**Hand-over after the visit to the cabinet builder**

They build control cabinets and need an open single-phase control transformer, with separate windings, to feed contactor coils and relays. They would take 30,000 a year.

**Electrical**
- 400 V in, 230 V out, 250 VA, 50 to 60 Hz, at full load all day in 40 C air.
- Output within 5% of 230 V at full load, also into contactor coils with a power factor of 0.5. No more than 10% high when unloaded.
- No more than 30 W of heat, because the cabinets are tightly packed.
- Their own rule asks for 8 mm of surface path between input and output windings.
- An upstream breaker protects it. The cabinet is dry, so no enclosure is needed, but fingers must not reach live terminal parts.

**Fitting**
- Four M4 screws on 80 x 86 mm, already tapped in the mounting plate and driven from the front.
- At most 110 mm wide, 140 mm deep along the plate and 120 mm high off it. At most 4 kg.
- Cabinets travel by lorry with everything fitted. Allow for 5 g.

**Wiring**
- Two wires on each of four poles, 0.5 to 2.5 mm2, solid or with ferrules, entering from the front.
- Wires go in by hand without a tool and never need retightening. Each must stand a 50 N pull at 2.5 mm2.
- They come out with a 3.5 x 0.5 mm screwdriver, pressed with less than 50 N. A 100 N push must do no harm.
- A 2 mm test probe must reach every pole with the wires in.
- The earth lead has a 6.3 x 0.8 mm push-on receptacle, which may be pulled off with 80 N.

This is a middle-priced product. They compare prices, but wiring time counts too.

We have the usual resources of a transformer maker: moulding, coil winding, a press shop, welding, resin impregnation, plating and a small machine shop. Outside suppliers offer castings, extrusions, turned parts, springs, cut sheet and tapes.

# The design

**What the brief fixes**

At 250 VA the output carries 1.09 A, and the input about 0.7 A with losses included. Three limits pull against each other: 30 W of heat, 140 mm of depth and 8 mm between the windings. The mechanical loads are small but specific: 50 N on a wire, 80 N on the earth blade, and 5 g on about 3.5 kg, which is 172 N.

**Choosing the core by its window**

I take an EI 96 core with a 60 mm stack. About 115 sheets of 0.5 mm M400-50A on a 32 mm centre leg give 32 x 57.5 = 1,840 mm2 of iron. At 50 Hz and 1.40 T that is 4.44 x 50 x 1.40 x 0.00184 = 0.57 V a turn, so 400 V needs 700 turns; 60 Hz only lowers the flux.

EI 84 would be narrower. With the stack lengthened to 77 mm, where the depth limit stops it, it needs about 623 and 377 turns. In the same wires these build up to 14.7 mm, and its 14 mm window leaves about 11.4 mm beside the tube. Thinner wire would fit, but copper loss rises by about a third and the total reaches some 33 W. It fails the heat limit.

**Windings over each other**

Two windings side by side, with a wall between them, would save tape. Their stray-flux path is short and wide, though, which gives roughly 20 ohm of leakage reactance against 2 ohm for concentric windings. At full load and a power factor of 0.5, the output would fall to about 215 V, below the 218.5 V allowed. More turns could lift it, but it would still swing by about 27 V between no load and full load, against 16 V at most for concentric windings. I wind them concentrically.

- **Primary:** 700 turns of 0.5 mm wire in 11 layers, 6.6 mm thick.
- **Secondary:** 424 turns of 0.63 mm wire in 8 layers, 6.0 mm thick. Unloaded it gives 424 x 400/700 = 242 V.

Cold resistances are about 13.2 and 6.0 ohm. Hot, at 1.35 times that, copper loss is 1.35 x (13.2 x 0.7² + 6.0 x 1.09²) = 18.4 W. With about 8.6 W in the iron the total is 27 W.

Tape margins of 4.1 mm beside the primary and 3.6 mm beside the secondary, with a 0.3 mm polyester barrier between, make up the 8.0 mm path. Each winding's own wire forms its leads. A lead crosses its margin, so it runs there in 1.7 mm sleeving.

**Terminals added after the resin**

Clamp housings moulded into the bobbin would save parts, but their entries and guides would go through the resin bath. Screw terminals need retightening, and a cage clamp needs a tool to insert the wire. I use separate push-in poles, fitted after curing. Inputs sit on one side and outputs on the other.

The bobbin has a rack of eight pockets along each side, at 7.5 mm pitch. Each pole has two parts that close round the rack's wall:

- A **carrier** hooks under the wall and holds bar, springs and lead in the open for soldering.
- A **housing** comes down over it. Its two prongs pass through the pockets and pin the hooks, and a latch snaps.

A pull on a wire therefore loads a closed ring and not the latch alone.

**Clamping and releasing a wire**

A stainless 301 strip, 0.45 x 5 mm, presses the wire against a tinned brass bar. The spring's heel rests against a lip of the same bar, so most of the clamping force stays in metal and plastic creep relaxes it little. The entry narrows from 5.8 to 5.1 mm without a step. The bar's flared edge lies about 0.35 mm behind the entry's wall, so a wire finds no ledge.

An orange pusher bends the spring away and lands on the carrier after 1.5 mm. There a 100 N push goes into the carrier and bends the spring no further. For the full stroke I estimate 30 to 43 N, and an opening of 2.2 to 2.5 mm. A pad on the bar lies under a 2.1 mm square hole for the test probe.

**Standing on the plate, and earth**

The core is welded to a 1.2 mm galvanised foot whose screw slots lie beyond the core's faces. A screwdriver reaches them straight down, beside the coil. On a vertical plate, 172 N acting 46 mm out puts 92 N on a pair of screws. At the foot's bend, 12 mm from the screws and 74 mm wide beside the windows, that averages about 62 MPa, against a tensile strength of at least 270 MPa.

The earth blade is welded to the upper yoke. Seams carry its path through core and foot.

**Processes at 30,000 a year**

- **Core:** stamped and interlocked in the die. Two E windows end to end yield one I, so there is almost no scrap.
- **Foot, earth tab, bar:** stamped from one thickness each, with inside bend radii of at least the sheet's thickness. The foot's slots are pierced after forming, to keep their spacing.
- **Bobbin, housing, carrier, pusher:** moulded in PA6-GF30 V0, with draft. The bobbin needs two slides for its winding space.
- **Springs:** formed across the rolling direction and not tumbled, because their edge must stay sharp.

Wire, tapes, sleeving and resin are bought. The fitter brings screws and outside wiring.

**Order of assembly**

1. Wind inner margins, primary, barrier, outer margins, secondary and wrap on the bobbin, laying in the sleeved leads.
2. Weld foot to E stack and earth tab to I stack.
3. Slide the coil on, close the core and weld both side seams.
4. Impregnate and cure with pockets, blade and lead ends capped. Strip and tin the ends.
5. Load each carrier with its bar and springs and slide it under the rack. Press the lead into its grip, wrap it twice round the bar's tail and solder.
6. Lay the unit on its side and snap on the housings with their pushers.
7. Test ratio, polarity, no-load current, insulation and earth.

**Check against the brief**

- **Size:** met, 96 x 123 x 105.4 mm of 110 x 140 x 120 mm.
- **Mass:** met, about 3.5 kg of 4 kg.
- **Output voltage:** met by calculation. It is 226 V hot into a resistive load and about 232 V into coils, within 218.5 to 241.5 V; unloaded it is 242 V, 5% high of the 10% allowed.
- **Heat:** not shown yet. I calculate 27 W, or 28 W with the coil at 130 C, but the iron's share is an estimate, and stamping and welding add to it. Above 30 W, measured hot, the core needs lower-loss sheet.
- **Full load in 40 C air:** to be tested. 27 W over about 0.039 m2 at 12 W/m2K gives a surface rise near 60 K. The class B coil may reach 130 C.
- **8 mm path:** to be tested. It is 8.0 mm by design, with nothing to spare, so the tape widths must be controlled.
- **Mounting holes:** met, with slots 4.8 x 9 mm on 80 x 86 mm.
- **5 g:** to be tested. The foot's average stress is low, but the load enters it unevenly, through the welds at its sides, where the stress must first be worked out.
- **Wires, two a pole:** met in layout. Insertion across the wire range is to be tested.
- **50 N pull:** to be tested. The spring presses with only about 10 N, so its edge must bite into the copper.
- **Release under 50 N, and the 100 N push:** to be tested.
- **Finger safety:** met. Entries are 5.8 mm against a 12 mm test finger, and a cover lies below the solder tail.
- **Test probe:** to be tested. The 2.1 mm hole leaves only 0.05 mm a side, which is little for a moulded part; if it binds, the hole must grow.
- **Earth blade, 80 N:** the blade's bend passes, at 80 x 1.6 / (8 x 0.8²/6) = 150 MPa against 355 MPa, if the weld starts right behind it; its weld is to be tested.
- **Price:** not costed, which must be done before an offer.

Some weak spots stay open. The spring works at an estimated 1,180 to 1,235 MPa, close to its 1,300 MPa elastic limit, in exchange for a short stroke. Repeated releases and heat must show that it keeps its grip without retightening; if it sets, it needs a larger crown. The coil clears the outer legs by 1.0 mm, or 0.8 mm if the bobbin sits to one side, so trial windings must prove the fit. The lead grip's hold is untried and needs a pull test. The transformer isn't short-circuit proof: a shorted output draws about 14 A from the supply when cold, but only 400 / (1.35 x (13.2 + 6.0 x (700/424)²)) = 10 A when hot, and the breaker must clear that before the coil burns. Our data sheet therefore asks for a motor-protective breaker of the kind made for transformers, with a range of 0.63 to 1 A, set to 0.7 A and with all three poles carrying the current. Its magnetic release acts only at about 20 A, to let the switch-on surge pass, so a short is left to the thermal release, at 10 / 0.7 = 14 times its setting. Those 10 A heat about 0.56 kg of copper by 400 x 10 / (0.56 x 385) = 19 K a second, which leaves some 5 s from 130 C to 225 C, the most I allow this coil in a fault. Whether the breaker rides through the surge and still trips in time is to be tested before release: by switching on a cold unit, and on a hot one with the output overloaded and then shorted. If it trips too late, the output needs its own fuse; if the surge trips it, a breaker of a higher range is needed as well as that fuse. We have still to ask the cabinet builder whether their breaker is of this kind.

design.py (build123d, millimetres) builds the pieces and their assembly, and ends with product, the parts list, where each made piece names the folder of its shop programs. Its other words: bodies: what moves as one, the first standing still; joins: how the copies of a body hold; joints: a tree, each at 0 in the pose drawn; flexible: thin and springy; stops: copies that meet at the end of a range; springs: their two ends; order: each copy with the way it comes from, and how far; show: about six seconds of the product at work; stands: false if it is held, hung or bolted down; mounted: what a wall, door or bench holds; in_place: wound, tied or threaded where it sits; yearly: how many are made in a year; spec: the ratings, loads, sizes and flows of such a product; tools: tool points with their payload; harnesses: wires and cables with their ends, holds and runs, cut to length.

FILE: design.py
"""Open single-phase control transformer, 250 VA, 400 V to 230 V, with push-in terminals."""
from math import ceil, cos, pi, radians, sin, sqrt, tan

from build123d import *


DRAFT = 0.5  # on the deep moulded walls
SLOPE = tan(radians(DRAFT))
SNUG, PLAY, GAP = 0.05, 0.1, 0.2  # a side: of a tapered plug, of what sits still, and of what slides or latches
ON_EDGE = (Align.CENTER, Align.MIN)

# Core: EI 96, about 115 insulated and interlocked sheets; the stacks are drawn solid
CORE_W, STACK = 96, 60
SHEET = 0.5
TONGUE, YOKE, WINDOW_H = CORE_W / 3, CORE_W / 6, CORE_W / 2
CORE_HOLE, CORE_HOLE_SPAN = 5.5, 80
SEAM_W, SEAM_DEPTH = 2.6, 0.6

# Foot: slots for four M4 screws
FOOT_T, FOOT_L, FOOT_R, FOOT_CHAMFER = 1.2, 100, 1.2, 1.2
SEAT_W, SEAT_L, SEAT_Z, RAMP_ANGLE = 90, 62, 6, 55
RAMP_L = (SEAT_Z - FOOT_T - (2 * FOOT_R + FOOT_T) * (1 - cos(radians(RAMP_ANGLE)))) / sin(radians(RAMP_ANGLE))
RAMP_END = SEAT_L / 2 + (2 * FOOT_R + FOOT_T) * sin(radians(RAMP_ANGLE)) + RAMP_L * cos(radians(RAMP_ANGLE))
SOLE_FROM = 36.5
SLOT_W, SLOT_L, SLOT_SPAN = 4.8, 9, (80, 86)
VENT_W, VENT_X = 8, 17
VENT_FROM = 24
EAR_L, CORNER_EAR_L = 18, 2.5
FOOT_PILOT, FOOT_PILOT_SPAN = 6, 60

# Earth tab: flat quick-connect blade 6.3 x 0.8, IEC 61210
BLADE_W, BLADE_T, BLADE_L, BLADE_LEAD, BLADE_HOLE, BLADE_HOLE_AT = 6.3, 0.8, 8, 1, 1.65, 4.4
BLADE_BEVEL = 0.15  # coined on both faces of the tip
TAB_W, TAB_H, TAB_R, TAB_X, TAB_Y = 8, 11.7, 1.2, -38, -28.5
TAB_SOLE = 9

# Bobbin: EI 96 bobbin; its bore is narrowest at the waist
CORE_PLAY, STACK_PLAY = 0.4, 0.5
YOKE_SEAT = 0.3  # the flanges are thinner inside the windows
BOBBIN_H, BOBBIN_W, FLANGE_T = WINDOW_H - CORE_PLAY + 2 * YOKE_SEAT, 63, 1.8
BORE_W, BORE_L, BORE_R = TONGUE + CORE_PLAY, STACK + STACK_PLAY, 0.4
TUBE_W, TUBE_L, TUBE_R = 35.2, 63, 1.2
FLANGE_L, LOWER_R, UPPER_R = 96, 9, 1.5
PITCH, POCKETS, WIRE_SLOT = 7.5, 8, 3
GUARD_Y, GUARD_T, GUARD_H, GUARD_R = 30.5, 1.3, 19.6, 3
RACK_Y, RACK_WALL, RACK_RIB, RACK_FROM, RACK_TOP = 35.7, 1, 0.3, 7.3, 17.3
POCKET_BACK, POCKET_FRONT = GUARD_Y + GUARD_T - RACK_FROM * SLOPE, RACK_Y - RACK_WALL - PLAY
RIB_T, RIB_H, RIB_END, RIB_BLEND = 1.2, 3, 46.5, 2.5
NOTCH_X, NOTCH_H = 27.5, 1.2
APRON_W, APRON_H, APRON_STEP, GUSSET_END = 52, 4.5, 2.4, 42

# Coil, class B; it clears the outer legs by 1
RATED_VA, HZ = 250, 50
PRIMARY = {"turns": 700, "wire": 0.5, "volts": 400, "amps": 0.7}  # 11 layers; 1.4 T in the core
SECONDARY = {"turns": 424, "wire": 0.63, "volts": 230, "amps": 1.09}  # 8 layers; 242 V unloaded, 226 V hot at full load
PRIMARY_OD, SECONDARY_OD = 0.566, 0.704  # the most over grade 2 enamel, IEC 60317
INNER_MARGIN, BARRIER_T, OUTER_MARGIN = 4.1, 0.3, 3.6  # together 8 of creepage between the windings
WRAP_T, LAP_T, LAP_FROM, LAP_W = 0.35, 0.18, 15, 17
BOW = 1.06  # the layers stand off the tube's flat sides
HEAD_SWELL, CORNER_SWELL = 1.08, 1.25  # they bulge further at the heads, where the leads cross, and round off at the corners
COIL_H = BOBBIN_H - 2 * FLANGE_T
PRIMARY_H, SECONDARY_H = COIL_H - 2 * INNER_MARGIN, COIL_H - 2 * OUTER_MARGIN
PRIMARY_BUILD = ceil(PRIMARY["turns"] / (PRIMARY_H // PRIMARY_OD)) * PRIMARY_OD * BOW
SECONDARY_BUILD = ceil(SECONDARY["turns"] / (SECONDARY_H // SECONDARY_OD)) * SECONDARY_OD * BOW
SECONDARY_FROM = PRIMARY_BUILD + BARRIER_T
WRAP_FROM = SECONDARY_FROM + SECONDARY_BUILD

# Terminal, one pole with two entries: y outward from the bobbin's pockets, z from its upper flange
TERM_Y = RACK_Y + RACK_RIB
TERM_W, TERM_L, TERM_H, TERM_WALL = 2 * PITCH - PLAY, 25.5, 35.5, 1.1
STEP_Y, STEP_Z, TOP_CHAMFER = 10, 31, 1.3
HEEL_Y, HEEL_Z = 16, 4.5
BROW_Z, BROW_RISE, BROW_DEPTH, BROW_RIB = 24.7, 1.6, 0.9, 6
FLUTE_W, FLUTE_X, FLUTE_DEPTH = 4.8, 3.1, 1.6
ENTRY_D, ENTRY_X, ENTRY_Y = 5.8, 3.5, 19.8
THROAT_D, THROAT_Z, CEILING, ROOF_T = 5.1, 21.1, 29.5, 1.5
HOLLOW_W, HOLLOW_TIP, HOLLOW_FROM = 3.6, 1, 2.2
PROBE_W, PROBE_Y, PROBE_MOUTH = 2.1, 13.6, 11
PRONG_W, PRONG_TOP, DIMPLE_W, DIMPLE_DEPTH = 6, 21.3, 2.6, 0.8
PRONG_TIP_T, PRONG_TIP, PRONG_LEAD = 1.35, 5.1, 0.5
PRONG_BACK, PRONG_Y = POCKET_BACK - TERM_Y, POCKET_FRONT - TERM_Y - SNUG
CATCH_W, CATCH_HOLE = 1.5, 1
CATCH, CATCH_Z, CATCH_LAND, CATCH_RAMP = 0.7, 26, 0.6, 2.5
ROOM_BACK, ROOM_FRONT, ROOM_R, INNER_W = 3, 23.5, 0.3, 12

# Clamp for 0.5 to 2.5 mm2, stripped 9 to 12 or with a ferrule of 8 to 12, IEC 60999
# The spring presses the wire with 6 to 10 N; a pull wedges its sharp edge into the copper
BAR_T, BAR_R, BAR_Y, BAR_FLOOR, LIP_Y, LIP_TOP = 0.8, 0.8, 21.1, 10.5, 5, 13.7
FLARE_Z, FLARE_L, FLARE_ANGLE = 16.6, 4, 22  # its edge lies behind the entry's wall
TAIL_W, TAIL_END, TAIL_GAP, NECK_W, NECK_L, NECK_Z = 1.8, 5.2, 0.7, 1.1, 2, 7
PAD_Z, PAD_END, BAR_PILOT = THROAT_Z - GAP - BAR_T, 11.3, 1.5
BAND_FROM, BAND_TO = BAR_FLOOR + BAR_R + 1.5 * BAR_T, FLARE_Z - BAR_T / 2
BAR_PILOT_Z = (BAND_FROM + BAND_TO) / 2
SPRING_T, SPRING_W, SPRING_R, PRELOAD = 0.45, 5, 3.2, 4
LEG_L, LEG_ANGLE, TIP_ANGLE = 6.6, 32, 58  # the leg's flat root lifts the pusher, its steep tip bites the wire
CROWN_Z, POST_R, WEB_T, FLOOR_T, FLOOR_END = 23.4, 1.5, 1.8, 1.2, 17.4
LATCH_T, LATCH_W, LATCH_ROOT, HOOD_FROM, STOP_T = 0.9, 5.4, 16, 25.8, 3
HOOK_T, SHANK_T, KEEL_Y = 2, 2.9, 1.6
CROWN_R = SPRING_R + SPRING_T
CROWN_Y = LIP_Y + CROWN_R
SPRING_X = (WEB_T + SPRING_W) / 2 + PLAY
SPRING_HEEL = CROWN_Z - BAR_FLOOR - BAR_T - BAR_R
TIP_L = (BAR_Y - CROWN_Y - CROWN_R * sin(radians(TIP_ANGLE)) - LEG_L * cos(radians(LEG_ANGLE))) / cos(radians(TIP_ANGLE))
PUSHER_W, PUSHER_L, PUSHER_X, PUSHER_Y, DRIVER_SLOT, DRIVER_DEPTH = 3, 3.4, 3.7, 14.3, 1.2, 0.8
STROKE, NOSE_L, SHOULDER_L, SHOULDER_H = 1.5, 1.6, 1.5, 2.15  # the stroke opens the clamp for a flexible 2.5 mm2 wire
SHOULDER_RISE = 0.05  # its tip doesn't land early when the pusher leans in its play
GUIDE_Y, GUIDE_END = PUSHER_Y + PUSHER_L / 2, 23.6  # the spring keeps the pusher against this side of its guide
HOOD_END, HOOD_Z = PUSHER_Y - PUSHER_L / 2 - GAP, CROWN_Z + CROWN_R + 2 * GAP
STOP_Z = CEILING - GAP
SHOULDER_Z = STOP_Z + STROKE
NOSE_Y = GUIDE_Y - NOSE_L

# Leads: the windings' own ends, in silicone-coated glass sleeving (bore 0.8, wall 0.4 or more, 4 kV, class H)
SLEEVE_D, LEAD_INSET, ANCHOR_L = 1.7, 1, 2
GRIP_T, GRIP_W, GRIP_Z, GRIP_R, GRIP_FLARE = 1.2, 1.5, 4, 0.6, 0.6  # a slot in the carrier that squeezes the sleeve
LEAD_X, GRIP_Y = PITCH / 2, PUSHER_Y - GRIP_T / 2
SLACK_L = 8.5  # from the grip to the tail, slack enough not to pull on the solder
# Each takes the wire slot on its pole's outer "side", "off" the tube by so much, and is "free" from margin to grip
PRIMARY_LEADS = [
    {"name": "Primary start", "net": "PRI 0V", "pole": 3, "side": -1, "off": LEAD_INSET, "free": 21},
    {"name": "Primary finish", "net": "PRI 400V", "pole": 4, "side": 1, "off": PRIMARY_BUILD - LEAD_INSET, "free": 17.5}]
SECONDARY_LEADS = [
    {"name": "Secondary start", "net": "SEC 0V", "pole": 1, "side": 1, "off": SECONDARY_FROM + LEAD_INSET, "free": 14},
    {"name": "Secondary finish", "net": "SEC 230V", "pole": 2, "side": -1, "off": WRAP_FROM - LEAD_INSET, "free": 10.5}]

# Places
BOBBIN_Z = SEAT_Z + YOKE - YOKE_SEAT
SEAM_Z = SEAT_Z + YOKE + WINDOW_H
COIL_Z = BOBBIN_Z + FLANGE_T
DECK_Z = BOBBIN_Z + BOBBIN_H
OUTPUTS = [Location((x, -TERM_Y, DECK_Z), (0, 0, 180)) for x in (-PITCH, PITCH)]
INPUTS = [Location((x, TERM_Y, DECK_Z)) for x in (0, 2 * PITCH)]
TERMINALS = OUTPUTS + INPUTS
SPRINGS = [place * Pos(side * SPRING_X, CROWN_Y, CROWN_Z) for place in TERMINALS for side in (-1, 1)]
PUSHERS = [place * Pos(side * PUSHER_X, PUSHER_Y, SHOULDER_Z) for place in TERMINALS for side in (-1, 1)]


def leg_z(y):
    """Height of the upper face of the clamp leg's root in the terminal."""
    return CROWN_Z + CROWN_R / cos(radians(LEG_ANGLE)) - (y - CROWN_Y) * tan(radians(LEG_ANGLE))


def span(u0, u1, v0, v1, mode=Mode.ADD):
    """A rectangle between its limits, in the open sketch."""
    return Polygon((u0, v0), (u1, v0), (u1, v1), (u0, v1), align=None, mode=mode)


def lamination():
    """E and I together, with the origin in their joint."""
    with BuildSketch() as sheet:
        span(-CORE_W / 2, CORE_W / 2, -WINDOW_H - YOKE, YOKE)
        with Locations((0, -WINDOW_H / 2)), GridLocations(TONGUE + YOKE, 0, 2, 1):
            Rectangle(YOKE, WINDOW_H, mode=Mode.SUBTRACT)
        with Locations((0, -WINDOW_H / 2)), GridLocations(CORE_HOLE_SPAN, WINDOW_H + YOKE, 2, 2):
            Circle(CORE_HOLE / 2, mode=Mode.SUBTRACT)
        # Sunk beads, which the torch fuses without filler
        with GridLocations(CORE_W - SEAM_DEPTH, 0, 2, 1):
            Rectangle(SEAM_DEPTH, SEAM_W, mode=Mode.SUBTRACT)
        bead_r = SEAM_W**2 / (8 * SEAM_DEPTH) + SEAM_DEPTH / 2
        with GridLocations(CORE_W - 2 * bead_r, 0, 2, 1):
            Circle(bead_r)
    return sheet.sketch


def make_stack(keep):
    with BuildPart() as stack:
        with BuildSketch(Plane.XZ):
            add(lamination())
        extrude(amount=STACK / 2, both=True)
        split(bisect_by=Plane.XY, keep=keep)
    return stack.part


def make_e_stack():
    return make_stack(Keep.BOTTOM)


def make_i_stack():
    return make_stack(Keep.TOP)


def foot_section():
    """Half of the foot's section: seat, ramp and sole."""
    with BuildSketch() as section:
        with BuildLine():
            seat = Line((0, SEAT_Z), (SEAT_L / 2, SEAT_Z))
            knee = JernArc(seat @ 1, seat % 1, FOOT_R + FOOT_T, -RAMP_ANGLE)
            ramp = PolarLine(knee @ 1, RAMP_L, -RAMP_ANGLE)
            ankle = JernArc(ramp @ 1, ramp % 1, FOOT_R, RAMP_ANGLE)
            sole = Polyline(ankle @ 1, (FOOT_L / 2, FOOT_T), (FOOT_L / 2, 0), (RAMP_END, 0))
            ankle = JernArc(sole @ 1, (-1, 0), FOOT_R + FOOT_T, -RAMP_ANGLE)
            ramp = PolarLine(ankle @ 1, RAMP_L, 180 - RAMP_ANGLE)
            knee = JernArc(ramp @ 1, ramp % 1, FOOT_R, RAMP_ANGLE)
            Polyline(knee @ 1, (0, SEAT_Z - FOOT_T), seat @ 0)
        make_face()
    return section.sketch


def make_foot():
    with BuildPart() as foot:
        with BuildSketch(Plane.YZ):
            add(foot_section())
        extrude(amount=CORE_W / 2, both=True)
        with BuildSketch() as plan:
            span(-CORE_W / 2, CORE_W / 2, SOLE_FROM, FOOT_L / 2)
            chamfer(plan.vertices(), FOOT_CHAMFER)
            span(-SEAT_W / 2, SEAT_W / 2, 0, SOLE_FROM)
            # Weld ears, flush with the core's sides
            span(-CORE_W / 2, CORE_W / 2, 0, EAR_L / 2)
            span(-CORE_W / 2, CORE_W / 2, STACK / 2 - CORNER_EAR_L, STACK / 2)
            with GridLocations(2 * VENT_X, 0, 2, 1):
                span(-VENT_W / 2, VENT_W / 2, VENT_FROM, SOLE_FROM, Mode.SUBTRACT)
            with GridLocations(*SLOT_SPAN, 2, 2):
                SlotOverall(SLOT_L, SLOT_W, rotation=90, mode=Mode.SUBTRACT)
        extrude(amount=2 * SEAT_Z, both=True, mode=Mode.INTERSECT)
        mirror(about=Plane.XZ)
        with GridLocations(FOOT_PILOT_SPAN, 0, 2, 1):
            Hole(FOOT_PILOT / 2)
    return foot.part


def make_earth_tab():
    with BuildPart() as tab:
        with BuildSketch(Plane.YZ) as side:
            Polygon((0, 0), (TAB_SOLE, 0), (TAB_SOLE, BLADE_T), (BLADE_T, BLADE_T), (BLADE_T, TAB_H - BLADE_LEAD),
                    (BLADE_T - BLADE_BEVEL, TAB_H), (BLADE_BEVEL, TAB_H), (0, TAB_H - BLADE_LEAD), align=None)
            fillet(side.vertices().sort_by_distance((BLADE_T, BLADE_T))[0], TAB_R)
            fillet(side.vertices().sort_by_distance((0, 0))[0], TAB_R + BLADE_T)
        extrude(amount=TAB_W / 2, both=True)
        with BuildSketch(Plane.XZ) as blade:
            Rectangle(BLADE_W, TAB_H, align=ON_EDGE)
            chamfer(blade.vertices().group_by(Axis.Y)[-1], BLADE_LEAD)
            Rectangle(TAB_W, TAB_H - BLADE_L, align=ON_EDGE)
            with Locations((0, TAB_H - BLADE_HOLE_AT)):
                Circle(BLADE_HOLE / 2, mode=Mode.SUBTRACT)
        extrude(amount=-TAB_SOLE, mode=Mode.INTERSECT)
    return tab.part


def make_bobbin():
    """The origin lies in the upper flange's top face; one half is built and mirrored."""
    guard_out = GUARD_Y + GUARD_T
    rack_w = POCKETS * PITCH + RIB_T
    with BuildPart() as finger_rib:
        with BuildSketch(Plane.YZ) as side:
            Polygon((POCKET_FRONT, -FLANGE_T / 2), (RIB_END, -FLANGE_T / 2), (RIB_END, 0), (RACK_Y, RIB_H), (RACK_Y, RACK_FROM), align=None)
            fillet(side.vertices().sort_by_distance((RACK_Y, RIB_H))[0], RIB_BLEND)
        extrude(amount=RIB_T, both=True)
        with BuildSketch(), Locations((0, RACK_Y)):
            Trapezoid(RIB_T - PLAY, RIB_END - RACK_Y, 90 - DRAFT, align=ON_EDGE)
        extrude(amount=RACK_FROM, both=True, mode=Mode.INTERSECT)
    with BuildPart() as bobbin:
        # Guard wall against the I stack
        with BuildSketch():
            span(-BOBBIN_W / 2, BOBBIN_W / 2, GUARD_Y, guard_out)
        extrude(amount=GUARD_H, taper=DRAFT)
        fillet(bobbin.edges().group_by(Axis.Z)[-1].filter_by(Axis.Y), GUARD_R)
        # Rack of pockets for the terminals' prongs, open below its outer wall
        with BuildSketch(Plane.XY.offset(RACK_TOP)):
            span(-rack_w / 2, rack_w / 2, GUARD_Y + GUARD_T / 2, RACK_Y)
        extrude(amount=RACK_TOP, dir=(0, 0, -1), taper=-DRAFT)
        with BuildSketch(Plane.XY.offset(RACK_FROM)), GridLocations(PITCH, 0, POCKETS, 1):
            span((RIB_T - PITCH) / 2, (PITCH - RIB_T) / 2, POCKET_BACK, POCKET_FRONT)
        extrude(amount=RACK_TOP - RACK_FROM, taper=-DRAFT, mode=Mode.SUBTRACT)
        with BuildSketch(Plane.XZ.offset(-POCKET_BACK)):
            with GridLocations(PITCH, 0, POCKETS, 1):
                Rectangle(PITCH - RIB_T, RACK_FROM, align=ON_EDGE)
            with GridLocations(2 * (NOTCH_X - RACK_WALL) + PITCH, 0, 2, 1):
                Rectangle(PITCH, NOTCH_H + RACK_WALL, align=ON_EDGE, mode=Mode.SUBTRACT)
        extrude(amount=-PITCH, mode=Mode.SUBTRACT)
        with BuildSketch(), GridLocations(2 * NOTCH_X + PITCH, 0, 2, 1):
            Rectangle(PITCH, FLANGE_L)
        extrude(amount=NOTCH_H, mode=Mode.SUBTRACT)
        # Upper flange, slotted into wire fingers
        with BuildSketch() as deck:
            Rectangle(BOBBIN_W, FLANGE_L / 2, align=ON_EDGE)
            with Locations((0, FLANGE_L / 2)), GridLocations(PITCH, 0, POCKETS - 2, 1):
                Trapezoid(WIRE_SLOT, FLANGE_L / 2 - POCKET_BACK, 90 - DRAFT, rotation=180, align=ON_EDGE, mode=Mode.SUBTRACT)
            fillet(deck.vertices().group_by(Axis.Y)[-1], UPPER_R)
        extrude(amount=-FLANGE_T)
        # Lower flange
        with BuildSketch(Plane.XY.offset(-BOBBIN_H)) as lower:
            Rectangle(BOBBIN_W, FLANGE_L / 2, align=ON_EDGE)
            fillet(lower.vertices().group_by(Axis.Y)[-1], LOWER_R)
        extrude(amount=FLANGE_T)
        # Flanges and fingers thin toward the coil's heads
        rim = FLANGE_T - FLANGE_L / 2 * SLOPE
        with BuildSketch(Plane.YZ):
            Polygon((0, FLANGE_T - BOBBIN_H), (FLANGE_L / 2, rim - BOBBIN_H), (FLANGE_L / 2, -rim), (0, -FLANGE_T), align=None)
            Polygon((TERM_Y, 0), (FLANGE_L / 2, (TERM_Y - FLANGE_L / 2) * SLOPE), (FLANGE_L / 2, 0), align=None)
        extrude(amount=BOBBIN_W / 2, both=True, mode=Mode.SUBTRACT)
        with BuildSketch() as tube:
            Trapezoid(TUBE_W, TUBE_L / 2, 90 - DRAFT, align=ON_EDGE)
            fillet(tube.vertices().group_by(Axis.Y)[-1], TUBE_R)
        extrude(amount=-BOBBIN_H)
        # Stepped apron against the lower yoke
        with BuildSketch(Plane.XY.offset(-BOBBIN_H)):
            span(-APRON_W / 2, APRON_W / 2, GUARD_Y, guard_out)
        extrude(amount=APRON_H, dir=(0, 0, -1), taper=DRAFT)
        fillet(bobbin.edges().group_by(Axis.Z)[0].sort_by(SortBy.LENGTH)[:2], APRON_H - APRON_STEP - PLAY)
        with BuildSketch(Plane.XY.offset(-BOBBIN_H)):
            span(-NOTCH_X, NOTCH_X, GUARD_Y, guard_out)
        extrude(amount=APRON_STEP, dir=(0, 0, -1), taper=DRAFT)
        # Ribs along the fingers, up the rack and under the lower flange
        with GridLocations(PITCH, 0, POCKETS - 1, 1):
            add(finger_rib.part)
        with BuildSketch(*[Plane.YZ.offset((n - POCKETS / 2) * PITCH) for n in range(1, POCKETS)]):
            Polygon((RACK_Y, RACK_FROM), (TERM_Y, RACK_FROM), (TERM_Y - PLAY, RACK_TOP), (RACK_Y, RACK_TOP), align=None)
            Polygon((TUBE_L / 2, -BOBBIN_H), (TUBE_L / 2, -BOBBIN_H - RIB_H), (GUSSET_END, -BOBBIN_H), align=None)
        extrude(amount=RIB_T / 2, both=True)
        mirror(about=Plane.XZ)
        with BuildSketch(Plane.XY.offset(-BOBBIN_H / 2)):
            RectangleRounded(BORE_W, BORE_L, BORE_R)
        extrude(amount=BOBBIN_H / 2, both=True, taper=-DRAFT, mode=Mode.SUBTRACT)
        # Seats for the yokes
        with Locations((0, 0, 0), (0, 0, -BOBBIN_H)):
            Box(CORE_W, 2 * GUARD_Y, 2 * YOKE_SEAT, mode=Mode.SUBTRACT)
    return bobbin.part


def make_layer(start, build, height):
    """What is wound on the bobbin, from a distance off its tube."""
    with BuildPart() as layer:
        with BuildSketch():
            for off, mode in (start + build, Mode.ADD), (start, Mode.SUBTRACT):
                RectangleRounded(TUBE_W + 2 * off, TUBE_L + 2 * off * HEAD_SWELL, TUBE_R + off * CORNER_SWELL, mode=mode)
        extrude(amount=height)
    return layer.part


def make_primary_winding():
    return make_layer(0, PRIMARY_BUILD, PRIMARY_H)


def make_inner_margin():
    return make_layer(0, PRIMARY_BUILD, INNER_MARGIN)


def make_barrier():
    return make_layer(PRIMARY_BUILD, BARRIER_T, COIL_H)


def make_secondary_winding():
    return make_layer(SECONDARY_FROM, SECONDARY_BUILD, SECONDARY_H)


def make_outer_margin():
    return make_layer(SECONDARY_FROM, SECONDARY_BUILD, OUTER_MARGIN)


def lead_exit(lead):
    """Where a lead rises from the coil's head, under the middle of its wire slot."""
    place, off = TERMINALS[lead["pole"] - 1], lead["off"]
    x, radius = (place * Pos(lead["side"] * LEAD_X, 0)).position.X, TUBE_R + off * CORNER_SWELL
    into_corner = max(0, abs(x) + radius - TUBE_W / 2 - off)
    y = TUBE_L / 2 + off * HEAD_SWELL - radius + sqrt(radius**2 - into_corner**2)
    return x, y if place.position.Y > 0 else -y


def make_lead_margin(band, leads):
    """An upper margin: its first turns are cut away round the start lead, and its last ones round the finish."""
    with BuildPart() as margin:
        add(band)
        with BuildSketch():
            for (x, y), opens in zip(map(lead_exit, leads), (-1, 1)):
                with Locations((x, y)):
                    Circle(SLEEVE_D / 2)
                    Rectangle(SLEEVE_D, SLEEVE_D, rotation=0 if opens * y > 0 else 180, align=ON_EDGE)
        extrude(amount=COIL_H, mode=Mode.SUBTRACT)
    return margin.part


def make_inner_lead_margin():
    return make_lead_margin(make_inner_margin(), PRIMARY_LEADS)


def make_outer_lead_margin():
    return make_lead_margin(make_outer_margin(), SECONDARY_LEADS)


def make_outer_wrap():
    """Three bands of cloth tape; the middle one laps over the others."""
    with BuildPart() as wrap:
        add(make_layer(WRAP_FROM, WRAP_T, COIL_H))
        with Locations((0, 0, LAP_FROM)):
            add(make_layer(WRAP_FROM, WRAP_T + LAP_T, LAP_W))
    return wrap.part


def top_openings():
    """The wire entries, the lead-in for a test probe, and the windows over the catches inside the housing."""
    with BuildPart() as openings:
        with Locations((0, ENTRY_Y, (THROAT_Z + TERM_H) / 2)), GridLocations(2 * ENTRY_X, 0, 2, 1):
            Cone(THROAT_D / 2, ENTRY_D / 2, TERM_H - THROAT_Z)
        with BuildSketch(Plane.YZ):
            Polygon((PROBE_MOUTH, TERM_H), (PROBE_Y, STEP_Z), (PROBE_Y, TERM_H), align=None)
        extrude(amount=PROBE_W / 2, both=True)
        with BuildSketch(Plane.XY.offset(CATCH_Z)), GridLocations(PITCH, 0, 2, 1):
            span(-CATCH_W / 2, CATCH_W / 2, ROOM_BACK - PLAY, ROOM_BACK + CATCH_HOLE)
        extrude(amount=STEP_Z - CATCH_Z, taper=-DRAFT)
    return openings.part


def roof_openings():
    """What is cored from inside: the pushers' guides, the hole for a test probe, and hollows between the entries."""
    with BuildPart() as openings:
        with BuildSketch(Plane.XY.offset(TERM_H)):
            with GridLocations(2 * PUSHER_X, 0, 2, 1):
                span(-PUSHER_W / 2 - GAP, PUSHER_W / 2 + GAP, GUIDE_Y - PUSHER_L - GAP - PLAY, GUIDE_Y)
                # A 3.5 x 0.5 blade follows the pusher down this slot
                span(-DRIVER_SLOT / 2, DRIVER_SLOT / 2, STEP_Y + TOP_CHAMFER, PUSHER_Y)
            with Locations((0, PROBE_Y)):
                Rectangle(PROBE_W, PROBE_W)
        extrude(amount=TERM_H - THROAT_Z, dir=(0, 0, -1), taper=-DRAFT)
        with BuildSketch(Plane.XY.offset(CEILING)), GridLocations(2 * PUSHER_X, 0, 2, 1):
            span(-PUSHER_W / 2 - GAP, PUSHER_W / 2 + GAP, PUSHER_Y - PUSHER_L / 2 - SHOULDER_L - GAP, PUSHER_Y)
        extrude(amount=SHOULDER_Z + SHOULDER_H - CEILING)
        back, front = ENTRY_Y - HOLLOW_FROM, ENTRY_Y + HOLLOW_FROM
        with BuildSketch(Plane.XY.offset(THROAT_Z)):
            Polygon((-PROBE_W / 2, PROBE_Y), (PROBE_W / 2, PROBE_Y), (HOLLOW_TIP / 2, back), (-HOLLOW_TIP / 2, back), align=None)
            Polygon((-HOLLOW_TIP / 2, front), (HOLLOW_TIP / 2, front), (HOLLOW_W / 2, ROOM_FRONT), (-HOLLOW_W / 2, ROOM_FRONT), align=None)
        extrude(amount=TERM_H - ROOF_T - THROAT_Z, taper=DRAFT)
    return openings.part


def make_terminal_housing():
    front_top = TERM_L - TERM_H * SLOPE
    brow_top = BROW_Z + BROW_RISE
    with BuildPart() as prong:
        for z, back in ((RACK_TOP, PRONG_BACK), (RACK_FROM, PRONG_Y - PRONG_TIP_T),
                        (PRONG_TIP + PRONG_LEAD, PRONG_Y - PRONG_TIP_T + SNUG / 2), (PRONG_TIP, PRONG_Y - PRONG_TIP_T + PRONG_LEAD)):
            half = PRONG_W / 2 - (RACK_TOP - z) * SLOPE
            with BuildSketch(Plane.XY.offset(z)):
                span(-half, half, back, PRONG_Y + (z - RACK_FROM) * SLOPE)
        loft(ruled=True)
    with BuildPart() as housing:
        with BuildSketch(Plane.YZ) as side:
            Polygon((HEEL_Y, 0), (TERM_L, 0), (front_top, TERM_H), (STEP_Y + (TERM_H - STEP_Z) * SLOPE, TERM_H), (STEP_Y, STEP_Z),
                    ((STEP_Z - RACK_TOP) * SLOPE, STEP_Z), (0, RACK_TOP), ((RACK_TOP - HEEL_Z) * SLOPE, HEEL_Z), align=None)
            chamfer(side.vertices().sort_by_distance((STEP_Y, TERM_H))[0], TOP_CHAMFER)
            chamfer(side.vertices().sort_by_distance((0, STEP_Z))[0], TOP_CHAMFER / 2)
        extrude(amount=TERM_W / 2, both=True)
        # The brow is set back on both sides of a middle rib
        with BuildSketch(Plane.YZ.offset(BROW_RIB / 2), Plane.YZ.offset(-TERM_W / 2)):
            Polygon((TERM_L, BROW_Z), (TERM_L, TERM_H), (front_top - BROW_DEPTH, TERM_H),
                    (TERM_L - BROW_DEPTH - brow_top * SLOPE, brow_top), align=None)
        extrude(amount=(TERM_W - BROW_RIB) / 2, mode=Mode.SUBTRACT)
        # Flutes down the back
        with BuildSketch(Plane.XY.offset(RACK_TOP)), GridLocations(2 * FLUTE_X, 0, 2, 1):
            Rectangle(FLUTE_W, 2 * FLUTE_DEPTH)
        extrude(amount=RACK_TOP, both=True, taper=-DRAFT, mode=Mode.SUBTRACT)
        # Two prongs plug through the bobbin's pockets, and their tips pin the carrier's hooks
        with BuildSketch(Plane.XY.offset(RACK_TOP)), GridLocations(PITCH, 0, 2, 1):
            span(-PRONG_W / 2, PRONG_W / 2, PRONG_BACK, ROOM_BACK - TERM_WALL)
        extrude(amount=PRONG_TOP - RACK_TOP, taper=DRAFT)
        chamfer(housing.edges().filter_by_position(Axis.Z, PRONG_TOP - PLAY, PRONG_TOP + PLAY).group_by(Axis.Y)[0], TOP_CHAMFER)
        with BuildSketch(Plane.XY.offset(PRONG_TOP - DIMPLE_DEPTH)), GridLocations(PITCH, 0, 2, 1):
            span(-DIMPLE_W / 2, DIMPLE_W / 2, PRONG_Y, FLUTE_DEPTH / 2)
        extrude(amount=DIMPLE_DEPTH, taper=-DRAFT, mode=Mode.SUBTRACT)
        # Room for the clamps, open below
        with BuildSketch(Plane.XY.offset(CEILING)) as room:
            span(-INNER_W / 2 - PLAY, INNER_W / 2 + PLAY, ROOM_BACK, ROOM_FRONT)
            fillet(room.vertices(), ROOM_R)
        extrude(amount=CEILING, dir=(0, 0, -1), taper=-DRAFT, mode=Mode.SUBTRACT)
        # The back wall straddles the carrier's hooks
        with BuildSketch(Plane.XY.offset(RACK_FROM + GAP)):
            Rectangle(INNER_W + 2 * GAP, 2 * LIP_Y)
        extrude(amount=RACK_FROM, dir=(0, 0, -1), taper=-DRAFT, mode=Mode.SUBTRACT)
        with GridLocations(PITCH, 0, 2, 1):
            add(prong.part)
        # The entries' walls reach down to the bar and back the pushers, so that they can't cock; the guides back the carrier's hood
        with BuildSketch(Plane.YZ):
            Polygon((GUIDE_Y, GUIDE_END), (ENTRY_Y, THROAT_Z), (ROOM_FRONT + GAP, THROAT_Z), (ROOM_FRONT + GAP, CEILING),
                    (HOOD_END + PLAY, CEILING), (HOOD_END + PLAY + SNUG, HOOD_Z + GAP), (HOOD_END + 3 * GAP, HOOD_Z),
                    (GUIDE_Y - PLAY, HOOD_Z), align=None)
        extrude(amount=TERM_W / 2, both=True)
        # Catches for the carrier's latch, each under a window in the step
        with BuildSketch(Plane.YZ.offset(-PITCH / 2), Plane.YZ.offset(PITCH / 2)):
            Polygon((ROOM_BACK - PLAY, CATCH_Z - CATCH_RAMP), (ROOM_BACK + CATCH, CATCH_Z - CATCH_LAND), (ROOM_BACK + CATCH, CATCH_Z),
                    (ROOM_BACK - PLAY, CATCH_Z), align=None)
        extrude(amount=CATCH_W / 2, both=True)
        add(top_openings(), mode=Mode.SUBTRACT)
        add(roof_openings(), mode=Mode.SUBTRACT)
        # Notches that lead the screwdriver's blade in
        with BuildSketch(Plane.XY.offset(TERM_H)), GridLocations(2 * PUSHER_X, 0, 2, 1):
            span(-DRIVER_SLOT / 2 - PLAY, DRIVER_SLOT / 2 + PLAY, STEP_Y, PUSHER_Y)
        extrude(amount=-DRIVER_DEPTH, mode=Mode.SUBTRACT)
    return housing.part


def hook_slot(length):
    """The slot between the carrier's hooks, for the wall between two pockets."""
    with BuildPart() as slot:
        with BuildSketch(Plane.XZ.offset(-KEEL_Y)):
            Rectangle(RIB_T + 2 * PLAY, RACK_FROM, align=ON_EDGE)
        extrude(amount=length, taper=-DRAFT)
    return slot.part


def make_clamp_carrier():
    """It hooks under the bobbin's rack and holds the bar's tail out in the open, to be soldered before the housing goes on."""
    back, floor, toe = ROOM_BACK + PLAY, BAR_FLOOR - FLOOR_T, RIB_END - TERM_Y
    hook_top, hook_floor = RACK_FROM - PLAY, PRONG_TIP - PLAY
    with BuildPart() as carrier:
        # Web between the two clamps; its keel stands on the bobbin's rib, and its front edge keeps off the tail
        with BuildSketch(Plane.YZ) as web:
            Polygon((KEEL_Y, RIB_H * (toe - KEEL_Y) / (RIB_END - RACK_Y)), (toe, 0), (PUSHER_Y, 0), (PUSHER_Y, floor),
                    (FLOOR_END, floor), (BAR_Y - TAIL_GAP, BAR_FLOOR + BAR_T), (BAR_Y, BAND_TO), (BAR_Y, PAD_Z), (HOOD_END, PAD_Z),
                    (HOOD_END, STOP_Z), (LIP_Y, STOP_Z), (LIP_Y, LATCH_ROOT), (ROOM_BACK, LATCH_ROOT), (ROOM_BACK, hook_floor),
                    (KEEL_Y, hook_floor), align=None)
            chamfer(web.vertices().sort_by_distance((BAR_Y, PAD_Z))[0], BAR_R)
            # The end of the test pad tucks in here, which holds the bar down
            span(PAD_END - GAP, HOOD_END, PAD_Z, PAD_Z + BAR_T + PLAY, Mode.SUBTRACT)
        extrude(amount=WEB_T / 2, both=True)
        # A hood cradles the springs' crowns and stops the pushers; then the floor and the head of the latch
        with BuildSketch(Plane.YZ) as shelves:
            span(LIP_Y, CROWN_Y, HOOD_FROM, STOP_Z)
            with Locations((CROWN_Y, CROWN_Z)):
                Circle(CROWN_R + GAP, mode=Mode.SUBTRACT)
            Polygon((CROWN_Y, STOP_Z), (CROWN_Y, HOOD_Z), (CROWN_Y + POST_R, HOOD_Z), (HOOD_END, STOP_Z - STOP_T), (HOOD_END, STOP_Z), align=None)
            span(back, FLOOR_END, floor, BAR_FLOOR)
            span(back, back + LATCH_T, CATCH_Z + PLAY, CATCH_Z + CATCH_RAMP)
            # A rib keeps the springs' heels, and with them the bar, in place; its far end stops the legs
            span(LIP_Y + SPRING_T + GAP, FLOOR_END, LIP_TOP + GAP, LIP_TOP + GAP + FLOOR_T)
            # A cover shuts the housing's underside beyond the flange
            span(toe, ROOM_FRONT, 0, FLOOR_T)
            # A wall between cover and floor takes the lead's strain off the solder
            span(PUSHER_Y - GRIP_T, PUSHER_Y, FLOOR_T, floor)
            fillet(shelves.vertices().sort_by_distance((GRIP_Y, BAR_FLOOR / 2))[:4], GRIP_R)
        extrude(amount=INNER_W / 2, both=True, taper=DRAFT)
        # The sleeve is pressed into a flared slot from either side, and the housing shuts it in
        with BuildSketch(Plane.XZ.offset(-GRIP_Y)) as grip:
            with Locations((INNER_W / 2, GRIP_Z)):
                Trapezoid(GRIP_W, (INNER_W + SLEEVE_D) / 2 - LEAD_X, 90 - DRAFT, rotation=90, align=ON_EDGE)
                RegularPolygon(GRIP_W / 2 + GRIP_FLARE, 4)
            fillet(grip.vertices().group_by(Axis.X)[0], GRIP_R)
            mirror(about=Plane.YZ)
        extrude(amount=GRIP_T, both=True, mode=Mode.SUBTRACT)
        with BuildSketch(Plane.YZ):
            span(back, back + LATCH_T, hook_top - PLAY, CATCH_Z + CATCH_RAMP)
        extrude(amount=LATCH_W / 2, both=True)
        # Two hooks reach round the prongs' tips, so that a pull on a wire can't prise the terminal off the rack
        with BuildSketch(Plane.YZ):
            Polygon((PRONG_BACK + SNUG, hook_top), (PRONG_BACK + SNUG, hook_floor - HOOK_T), (PRONG_Y + HOOK_T, hook_floor - HOOK_T),
                    (KEEL_Y, hook_top - SHANK_T), (CROWN_Y, hook_top - HOOK_T), (CROWN_Y, hook_top), align=None)
            span(PRONG_Y - PRONG_TIP_T, PRONG_Y + PLAY, hook_floor, hook_top, Mode.SUBTRACT)
        extrude(amount=INNER_W / 2, both=True, taper=DRAFT)
        add(hook_slot(KEEL_Y - PRONG_BACK), mode=Mode.SUBTRACT)
        # Posts under the roots of the clamp legs; the crowns stay free to tighten
        with BuildSketch(Plane.YZ), Locations((CROWN_Y, CROWN_Z)), PolarLocations(SPRING_R - POST_R, 1, 90 - LEG_ANGLE):
            Circle(POST_R)
        extrude(amount=INNER_W / 2, both=True, taper=DRAFT)
    return carrier.part


def make_current_bar():
    """Two flared contact walls, each with an arm that takes its spring's thrust; between them a solder tail and a test pad."""
    with BuildPart() as bar:
        with BuildSketch(Plane.YZ):
            with BuildLine():
                lip = Line((LIP_Y, LIP_TOP), (LIP_Y, BAR_FLOOR + BAR_T + BAR_R))
                bend = JernArc(lip @ 1, lip % 1, BAR_R, 90)
                arm = PolarLine(bend @ 1, BAR_Y - LIP_Y - 2 * BAR_R, 0)
                bend = JernArc(arm @ 1, arm % 1, BAR_R, 90)
                wall = Line(bend @ 1, (BAR_Y, FLARE_Z))
                bend = JernArc(wall @ 1, wall % 1, BAR_R + BAR_T, -FLARE_ANGLE)
                PolarLine(bend @ 1, FLARE_L, 90 - FLARE_ANGLE)
                offset(amount=BAR_T, side=Side.RIGHT)
            make_face()
        extrude(amount=INNER_W / 2, both=True)
        with BuildSketch(Plane.YZ):
            span(0, TERM_L, 0, TERM_H)
            span(CROWN_Y, TERM_L, BAND_FROM, BAND_TO, Mode.SUBTRACT)
        extrude(amount=TAIL_W / 2 + TAIL_GAP, both=True, mode=Mode.SUBTRACT)
        with BuildSketch(Plane.YZ):
            with BuildLine():
                FilletPolyline((BAR_Y, TAIL_END), (BAR_Y, PAD_Z), (PAD_END, PAD_Z), radius=BAR_R)
                offset(amount=BAR_T, side=Side.RIGHT)
            make_face()
        extrude(amount=TAIL_W / 2, both=True)
        # The winding's end is wrapped round this neck
        with Locations((0, BAR_Y, NECK_Z)), GridLocations(TAIL_W, 0, 2, 1):
            Box(TAIL_W - NECK_W, 2 * BAR_T, NECK_L, mode=Mode.SUBTRACT)
        with Locations(Plane.XZ.offset(-BAR_Y)), Locations((0, BAR_PILOT_Z)):
            Hole(BAR_PILOT / 2)
    return bar.part


def make_clamp_spring():
    """The origin lies on the axis of its crown."""
    with BuildPart() as spring:
        with BuildSketch(Plane.YZ):
            with BuildLine():
                heel = Line((-CROWN_R, -SPRING_HEEL), (-CROWN_R, 0))
                crown = JernArc(heel @ 1, heel % 1, CROWN_R, -90 - LEG_ANGLE)
                leg = PolarLine(crown @ 1, LEG_L, -LEG_ANGLE)
                knee = JernArc(leg @ 1, leg % 1, CROWN_R, LEG_ANGLE - TIP_ANGLE)
                PolarLine(knee @ 1, TIP_L, -TIP_ANGLE)
                offset(amount=SPRING_T, side=Side.RIGHT)
            make_face()
        extrude(amount=SPRING_W / 2, both=True)
    return spring.part


def make_pusher():
    """The origin lies level with the shoulder's root. The front has the guide's draft, and lies on it down to the nose."""
    top, nose = TERM_H - SHOULDER_Z, leg_z(NOSE_Y) - SHOULDER_Z
    front, back = PUSHER_L / 2, -PUSHER_L / 2
    with BuildPart() as pusher:
        with BuildSketch(Plane.YZ):
            Polygon((NOSE_Y - PUSHER_Y, nose), (front + (top - nose) * SLOPE, nose), (front, top), (back + top * SLOPE, top),
                    (back + SHOULDER_H * SLOPE, SHOULDER_H), (back - SHOULDER_L + SHOULDER_H * SLOPE, SHOULDER_H),
                    (back - SHOULDER_L, SHOULDER_RISE), (back, 0), align=None)
        extrude(amount=PUSHER_W, both=True)
        with BuildSketch(Plane.XZ), Locations((0, nose)):
            Trapezoid(PUSHER_W - 2 * nose * SLOPE, top - nose, 90 - DRAFT, align=ON_EDGE)
        extrude(amount=PUSHER_L, both=True, mode=Mode.INTERSECT)
        with Locations((0, -PUSHER_L / 4, top)):
            Box(DRIVER_SLOT, PUSHER_L, 2 * DRIVER_DEPTH, mode=Mode.SUBTRACT)
    return pusher.part


def at(place, *point):
    return list((place * Pos(*point)).position)


def harness(lead, winding, data, margin, margin_h):
    """A winding's end: through its margin, up a wire slot, under the carrier's hook, into its grip and twice round the bar's tail."""
    pole, side = lead["pole"], lead["side"]
    place, clamp = TERMINALS[pole - 1], f"@clamp {pole}"
    out = 1 if place.position.Y > 0 else -1
    x, y, z = side * LEAD_X, abs(lead_exit(lead)[1]) - TERM_Y, -FLANGE_T - margin_h
    return {"name": lead["name"], "after": winding,
            "ends": {"coil": {"on": winding, "by": "lead", "at": at(place, x, y, z), "out": UP},
                     "tail": {"on": f"Current bar-{pole}", "by": "solder", "at": at(place, side * NECK_W / 2, BAR_Y, NECK_Z),
                              "out": [side * out, -out, (GRIP_Z - NECK_Z) / (BAR_Y - GRIP_Y)], "after": clamp}},
            "holds": {"margin": {"by": margin, "at": at(place, x, y, z + ANCHOR_L), "along": UP},
                      "grip": {"by": f"Clamp carrier-{pole}", "at": at(place, x, GRIP_Y, GRIP_Z), "along": [0, out, 0], "after": clamp}},
            "runs": [{"via": ["coil", ANCHOR_L, "margin", lead["free"], "grip", SLACK_L, "tail"], "cover": "sleeve"}],
            "wires": [[lead["net"], "coil.1", "tail.1", f"{pi * data['wire']**2 / 4:.2f} mm2 enamelled copper", data["amps"]]]}

if __name__ == "__main__":
    housing, carrier, bar = make_terminal_housing(), make_clamp_carrier(), make_current_bar()
    spring, pusher = make_clamp_spring(), make_pusher()
    assembly = Compound(children=[
        Location() * make_foot(),  # Foot-1
        Location((0, 0, SEAM_Z)) * make_e_stack(),  # E stack-1
        Location((0, 0, SEAM_Z)) * make_i_stack(),  # I stack-1
        Location((TAB_X, TAB_Y, SEAM_Z + YOKE)) * make_earth_tab(),  # Earth tab-1
        Location((0, 0, DECK_Z)) * make_bobbin(),  # Bobbin-1
        Location((0, 0, COIL_Z + INNER_MARGIN)) * make_primary_winding(),  # Primary winding-1
        Location((0, 0, COIL_Z)) * make_barrier(),  # Barrier-1
        Location((0, 0, COIL_Z + OUTER_MARGIN)) * make_secondary_winding(),  # Secondary winding-1
        Location((0, 0, COIL_Z)) * make_outer_wrap(),  # Outer wrap-1
        Location((0, 0, COIL_Z)) * make_inner_margin(),  # Inner margin-1
        Location((0, 0, COIL_Z)) * make_outer_margin(),  # Outer margin-1
        Location((0, 0, COIL_Z + COIL_H - INNER_MARGIN)) * make_inner_lead_margin(),  # Inner lead margin-1
        Location((0, 0, COIL_Z + COIL_H - OUTER_MARGIN)) * make_outer_lead_margin(),  # Outer lead margin-1
        *[place * housing for place in TERMINALS],  # Terminal housing
        *[place * carrier for place in TERMINALS],  # Clamp carrier
        *[place * bar for place in TERMINALS],  # Current bar
        *[place * spring for place in SPRINGS],  # Clamp spring
        *[place * pusher for place in PUSHERS],  # Pusher
    ])

POLES = range(1, len(TERMINALS) + 1)
CLAMPS = [(n, (n + 1) // 2) for n in range(1, len(PUSHERS) + 1)]  # each clamp with its pole
UP = [0, 0, 1]


def clamp_steps(pole):
    out = 1 if TERMINALS[pole - 1].position.Y > 0 else -1
    return [
        {"group": f"clamp {pole}", "steps": [
            {"put": [f"Clamp carrier-{pole}"]},
            {"put": [f"Current bar-{pole}"], "from": [0, out, 0], "travel": 20},
            {"put": [f"Clamp spring-{2 * pole - 1}"], "from": [-out, 0, 0], "travel": 10},
            {"put": [f"Clamp spring-{2 * pole}"], "from": [out, 0, 0], "travel": 10}]},
        {"put": [f"@clamp {pole}"], "from": [0, out, 0], "travel": 30}]


def housing_steps(pole):
    return [
        {"group": f"housing {pole}", "steps": [
            {"put": [f"Terminal housing-{pole}"]},
            {"put": [f"Pusher-{2 * pole - 1}", f"Pusher-{2 * pole}"], "from": [0, 0, -1], "travel": 40}]},
        {"put": [f"@housing {pole}"], "from": UP, "travel": 40}]


product = {
    "name": "Single-phase control transformer, 250 VA",
    "yearly": 30000,
    "pieces": {
        "Foot": {"folder": "foot", "material": "galvanised steel DX51D", "finish": "zinc steel"},
        "E stack": {"folder": "e_stack", "material": "electrical steel M400-50A", "finish": "steel"},
        "I stack": {"folder": "i_stack", "material": "electrical steel M400-50A", "finish": "steel"},
        "Earth tab": {"folder": "earth_tab", "material": "structural steel S355", "finish": "brass"},
        "Bobbin": {"folder": "bobbin", "material": "PA6-GF30 V0", "finish": "white plastic"},
        "Primary winding": {"folder": "primary_winding", "material": "copper winding", "finish": "copper"},
        "Secondary winding": {"folder": "secondary_winding", "material": "copper winding", "finish": "copper"},
        "Barrier": {"folder": "barrier", "material": "insulation winding", "finish": "black plastic"},
        "Inner margin": {"folder": "inner_margin", "material": "insulation winding", "finish": "black plastic"},
        "Outer margin": {"folder": "outer_margin", "material": "insulation winding", "finish": "black plastic"},
        "Inner lead margin": {"folder": "inner_lead_margin", "material": "insulation winding", "finish": "black plastic"},
        "Outer lead margin": {"folder": "outer_lead_margin", "material": "insulation winding", "finish": "black plastic"},
        "Outer wrap": {"folder": "outer_wrap", "material": "insulation winding", "finish": "black fabric"},
        "Terminal housing": {"folder": "terminal_housing", "material": "PA6-GF30 V0", "finish": "#2b2c30 plastic"},
        "Clamp carrier": {"folder": "clamp_carrier", "material": "PA6-GF30 V0", "finish": "#2b2c30 plastic"},
        "Current bar": {"folder": "current_bar", "material": "brass C260", "finish": "tin"},
        "Clamp spring": {"folder": "clamp_spring", "material": "stainless spring steel 301", "finish": "stainless steel", "flexible": True},
        "Pusher": {"folder": "pusher", "material": "PA6-GF30 V0", "finish": "#f07830 plastic"},
    },
    "bodies": {"frame": ["Foot-1"], **{f"pusher {n}": [f"Pusher-{n}"] for n, _ in CLAMPS}},
    "joins": [
        # TIG seams on the core's sides and the foot's ears; the tab is resistance welded right behind its bend
        ["Foot-1", "E stack-1", "weld"], ["I stack-1", "E stack-1", "weld"], ["Earth tab-1", "I stack-1", "weld"],
        ["Bobbin-1", "E stack-1", "glue"], ["Primary winding-1", "Bobbin-1", "glue"], ["Barrier-1", "Primary winding-1", "glue"],
        ["Secondary winding-1", "Barrier-1", "glue"], ["Outer wrap-1", "Secondary winding-1", "glue"],
        ["Inner margin-1", "Bobbin-1", "glue"], ["Inner lead margin-1", "Bobbin-1", "glue"],
        ["Outer margin-1", "Barrier-1", "glue"], ["Outer lead margin-1", "Barrier-1", "glue"],
        # Snapped together, housing and carrier close a ring round the wall of the bobbin's rack
        *[[f"Clamp carrier-{pole}", f"Terminal housing-{pole}", "snap"] for pole in POLES],
    ],
    "joints": [{"name": f"release {n}", "type": "slide", "on": "frame", "moves": f"pusher {n}",
                "at": at(PUSHERS[n - 1], 0, 0, 0), "axis": [0, 0, -1], "range": [0, STROKE]} for n, _ in CLAMPS],
    "stops": [{"joint": f"release {n}", "at": end, "between": [f"Pusher-{n}", f"{piece}-{pole}"]}
              for n, pole in CLAMPS for end, piece in ((0, "Terminal housing"), (STROKE, "Clamp carrier"))],
    # The spring's heel rests on the current bar; "to" is where the pusher bears on its leg
    "springs": [{"copy": f"Clamp spring-{n}", "from": ["frame", at(SPRINGS[n - 1], 0, -CROWN_R, -SPRING_HEEL)],
                 "to": [f"pusher {n}", at(SPRINGS[n - 1], 0, NOSE_Y - CROWN_Y, leg_z(NOSE_Y) - CROWN_Z)]} for n, _ in CLAMPS],
    # The primary's odd last layer ends below; its finish comes back up across the rear head between two tapes, within the winding
    # Each sleeve begins 5 inside its winding, and the margin's tape and the resin anchor it
    "harnesses": [*[harness(lead, "Primary winding-1", PRIMARY, "Inner lead margin-1", INNER_MARGIN) for lead in PRIMARY_LEADS],
                  *[harness(lead, "Secondary winding-1", SECONDARY, "Outer lead margin-1", OUTER_MARGIN) for lead in SECONDARY_LEADS]],
    "order": [
        {"put": ["Foot-1"]},
        {"put": ["E stack-1"], "from": UP, "travel": 20},
        {"group": "coil", "steps": [{"put": ["Bobbin-1"]}, *[{"put": layer, "in_place": "wound"} for layer in (
            ["Inner margin-1", "Inner lead margin-1"], ["Primary winding-1"], ["Barrier-1"],
            ["Outer margin-1", "Outer lead margin-1"], ["Secondary winding-1"], ["Outer wrap-1"])]]},
        {"put": ["@coil"], "from": UP, "travel": 60},
        {"group": "yoke", "steps": [{"put": ["I stack-1"]}, {"put": ["Earth tab-1"], "from": UP, "travel": 10}]},
        {"put": ["@yoke"], "from": UP, "travel": 30},
        # Each lead lies aside over the next finger while its carrier slides on; it is then swung into the grip, wrapped and soldered
        *[step for pole in POLES for step in clamp_steps(pole)],
        # Now the unit lies on its side, so that the pushers stay in their housings
        *[step for pole in POLES for step in housing_steps(pole)],
    ],
    "show": [{"move": {f"release {n}": depth for n, of in CLAMPS if of == pole}, "seconds": 0.75} for pole in POLES for depth in (STROKE, 0)],
    "stands": False,  # it is screwed to the cabinet's mounting plate
    "mounted": ["Foot-1"],
    # The fitter brings the earth lead and the breaker: it has no fuse and is not short-circuit proof
    "spec": {"volts": PRIMARY["volts"], "amps": PRIMARY["amps"], "hz": HZ, "watts": RATED_VA, "watts_lost": 27, "cooling": "AN", "ip": 0,
             "ka": 0.014,  # what the primary draws with the output shorted
             "bil_kv": 6, "grams": 3500, "size": [CORE_W, 2 * (TERM_Y + TERM_L), DECK_Z + TERM_H],
             "mates": [["E stack-1", "EI core 96"], ["Bobbin-1", "EI bobbin 96"], ["Earth tab-1", "flat tab 6.3 x 0.8"], ["Foot-1", "slots 80 x 86"]],
             "swap": {"pull": UP, "grip": "I stack-1", "release": "four fixing screws", "live": False, "tools": True},
             # Brief loads: an earth receptacle being pulled off, the pull test of a 2.5 mm2 wire, a screwdriver on a pusher
             # The wire's pull reaches the carrier through the spring and the housing through the bar; each is given all of it
             "loads": [{"on": "Earth tab-1", "newtons": 80, "way": UP}, {"on": "Terminal housing-1", "newtons": 50, "way": UP},
                       {"on": "Clamp carrier-2", "newtons": 50, "way": UP}, {"joint": "release 1", "newtons": 100}]},
}
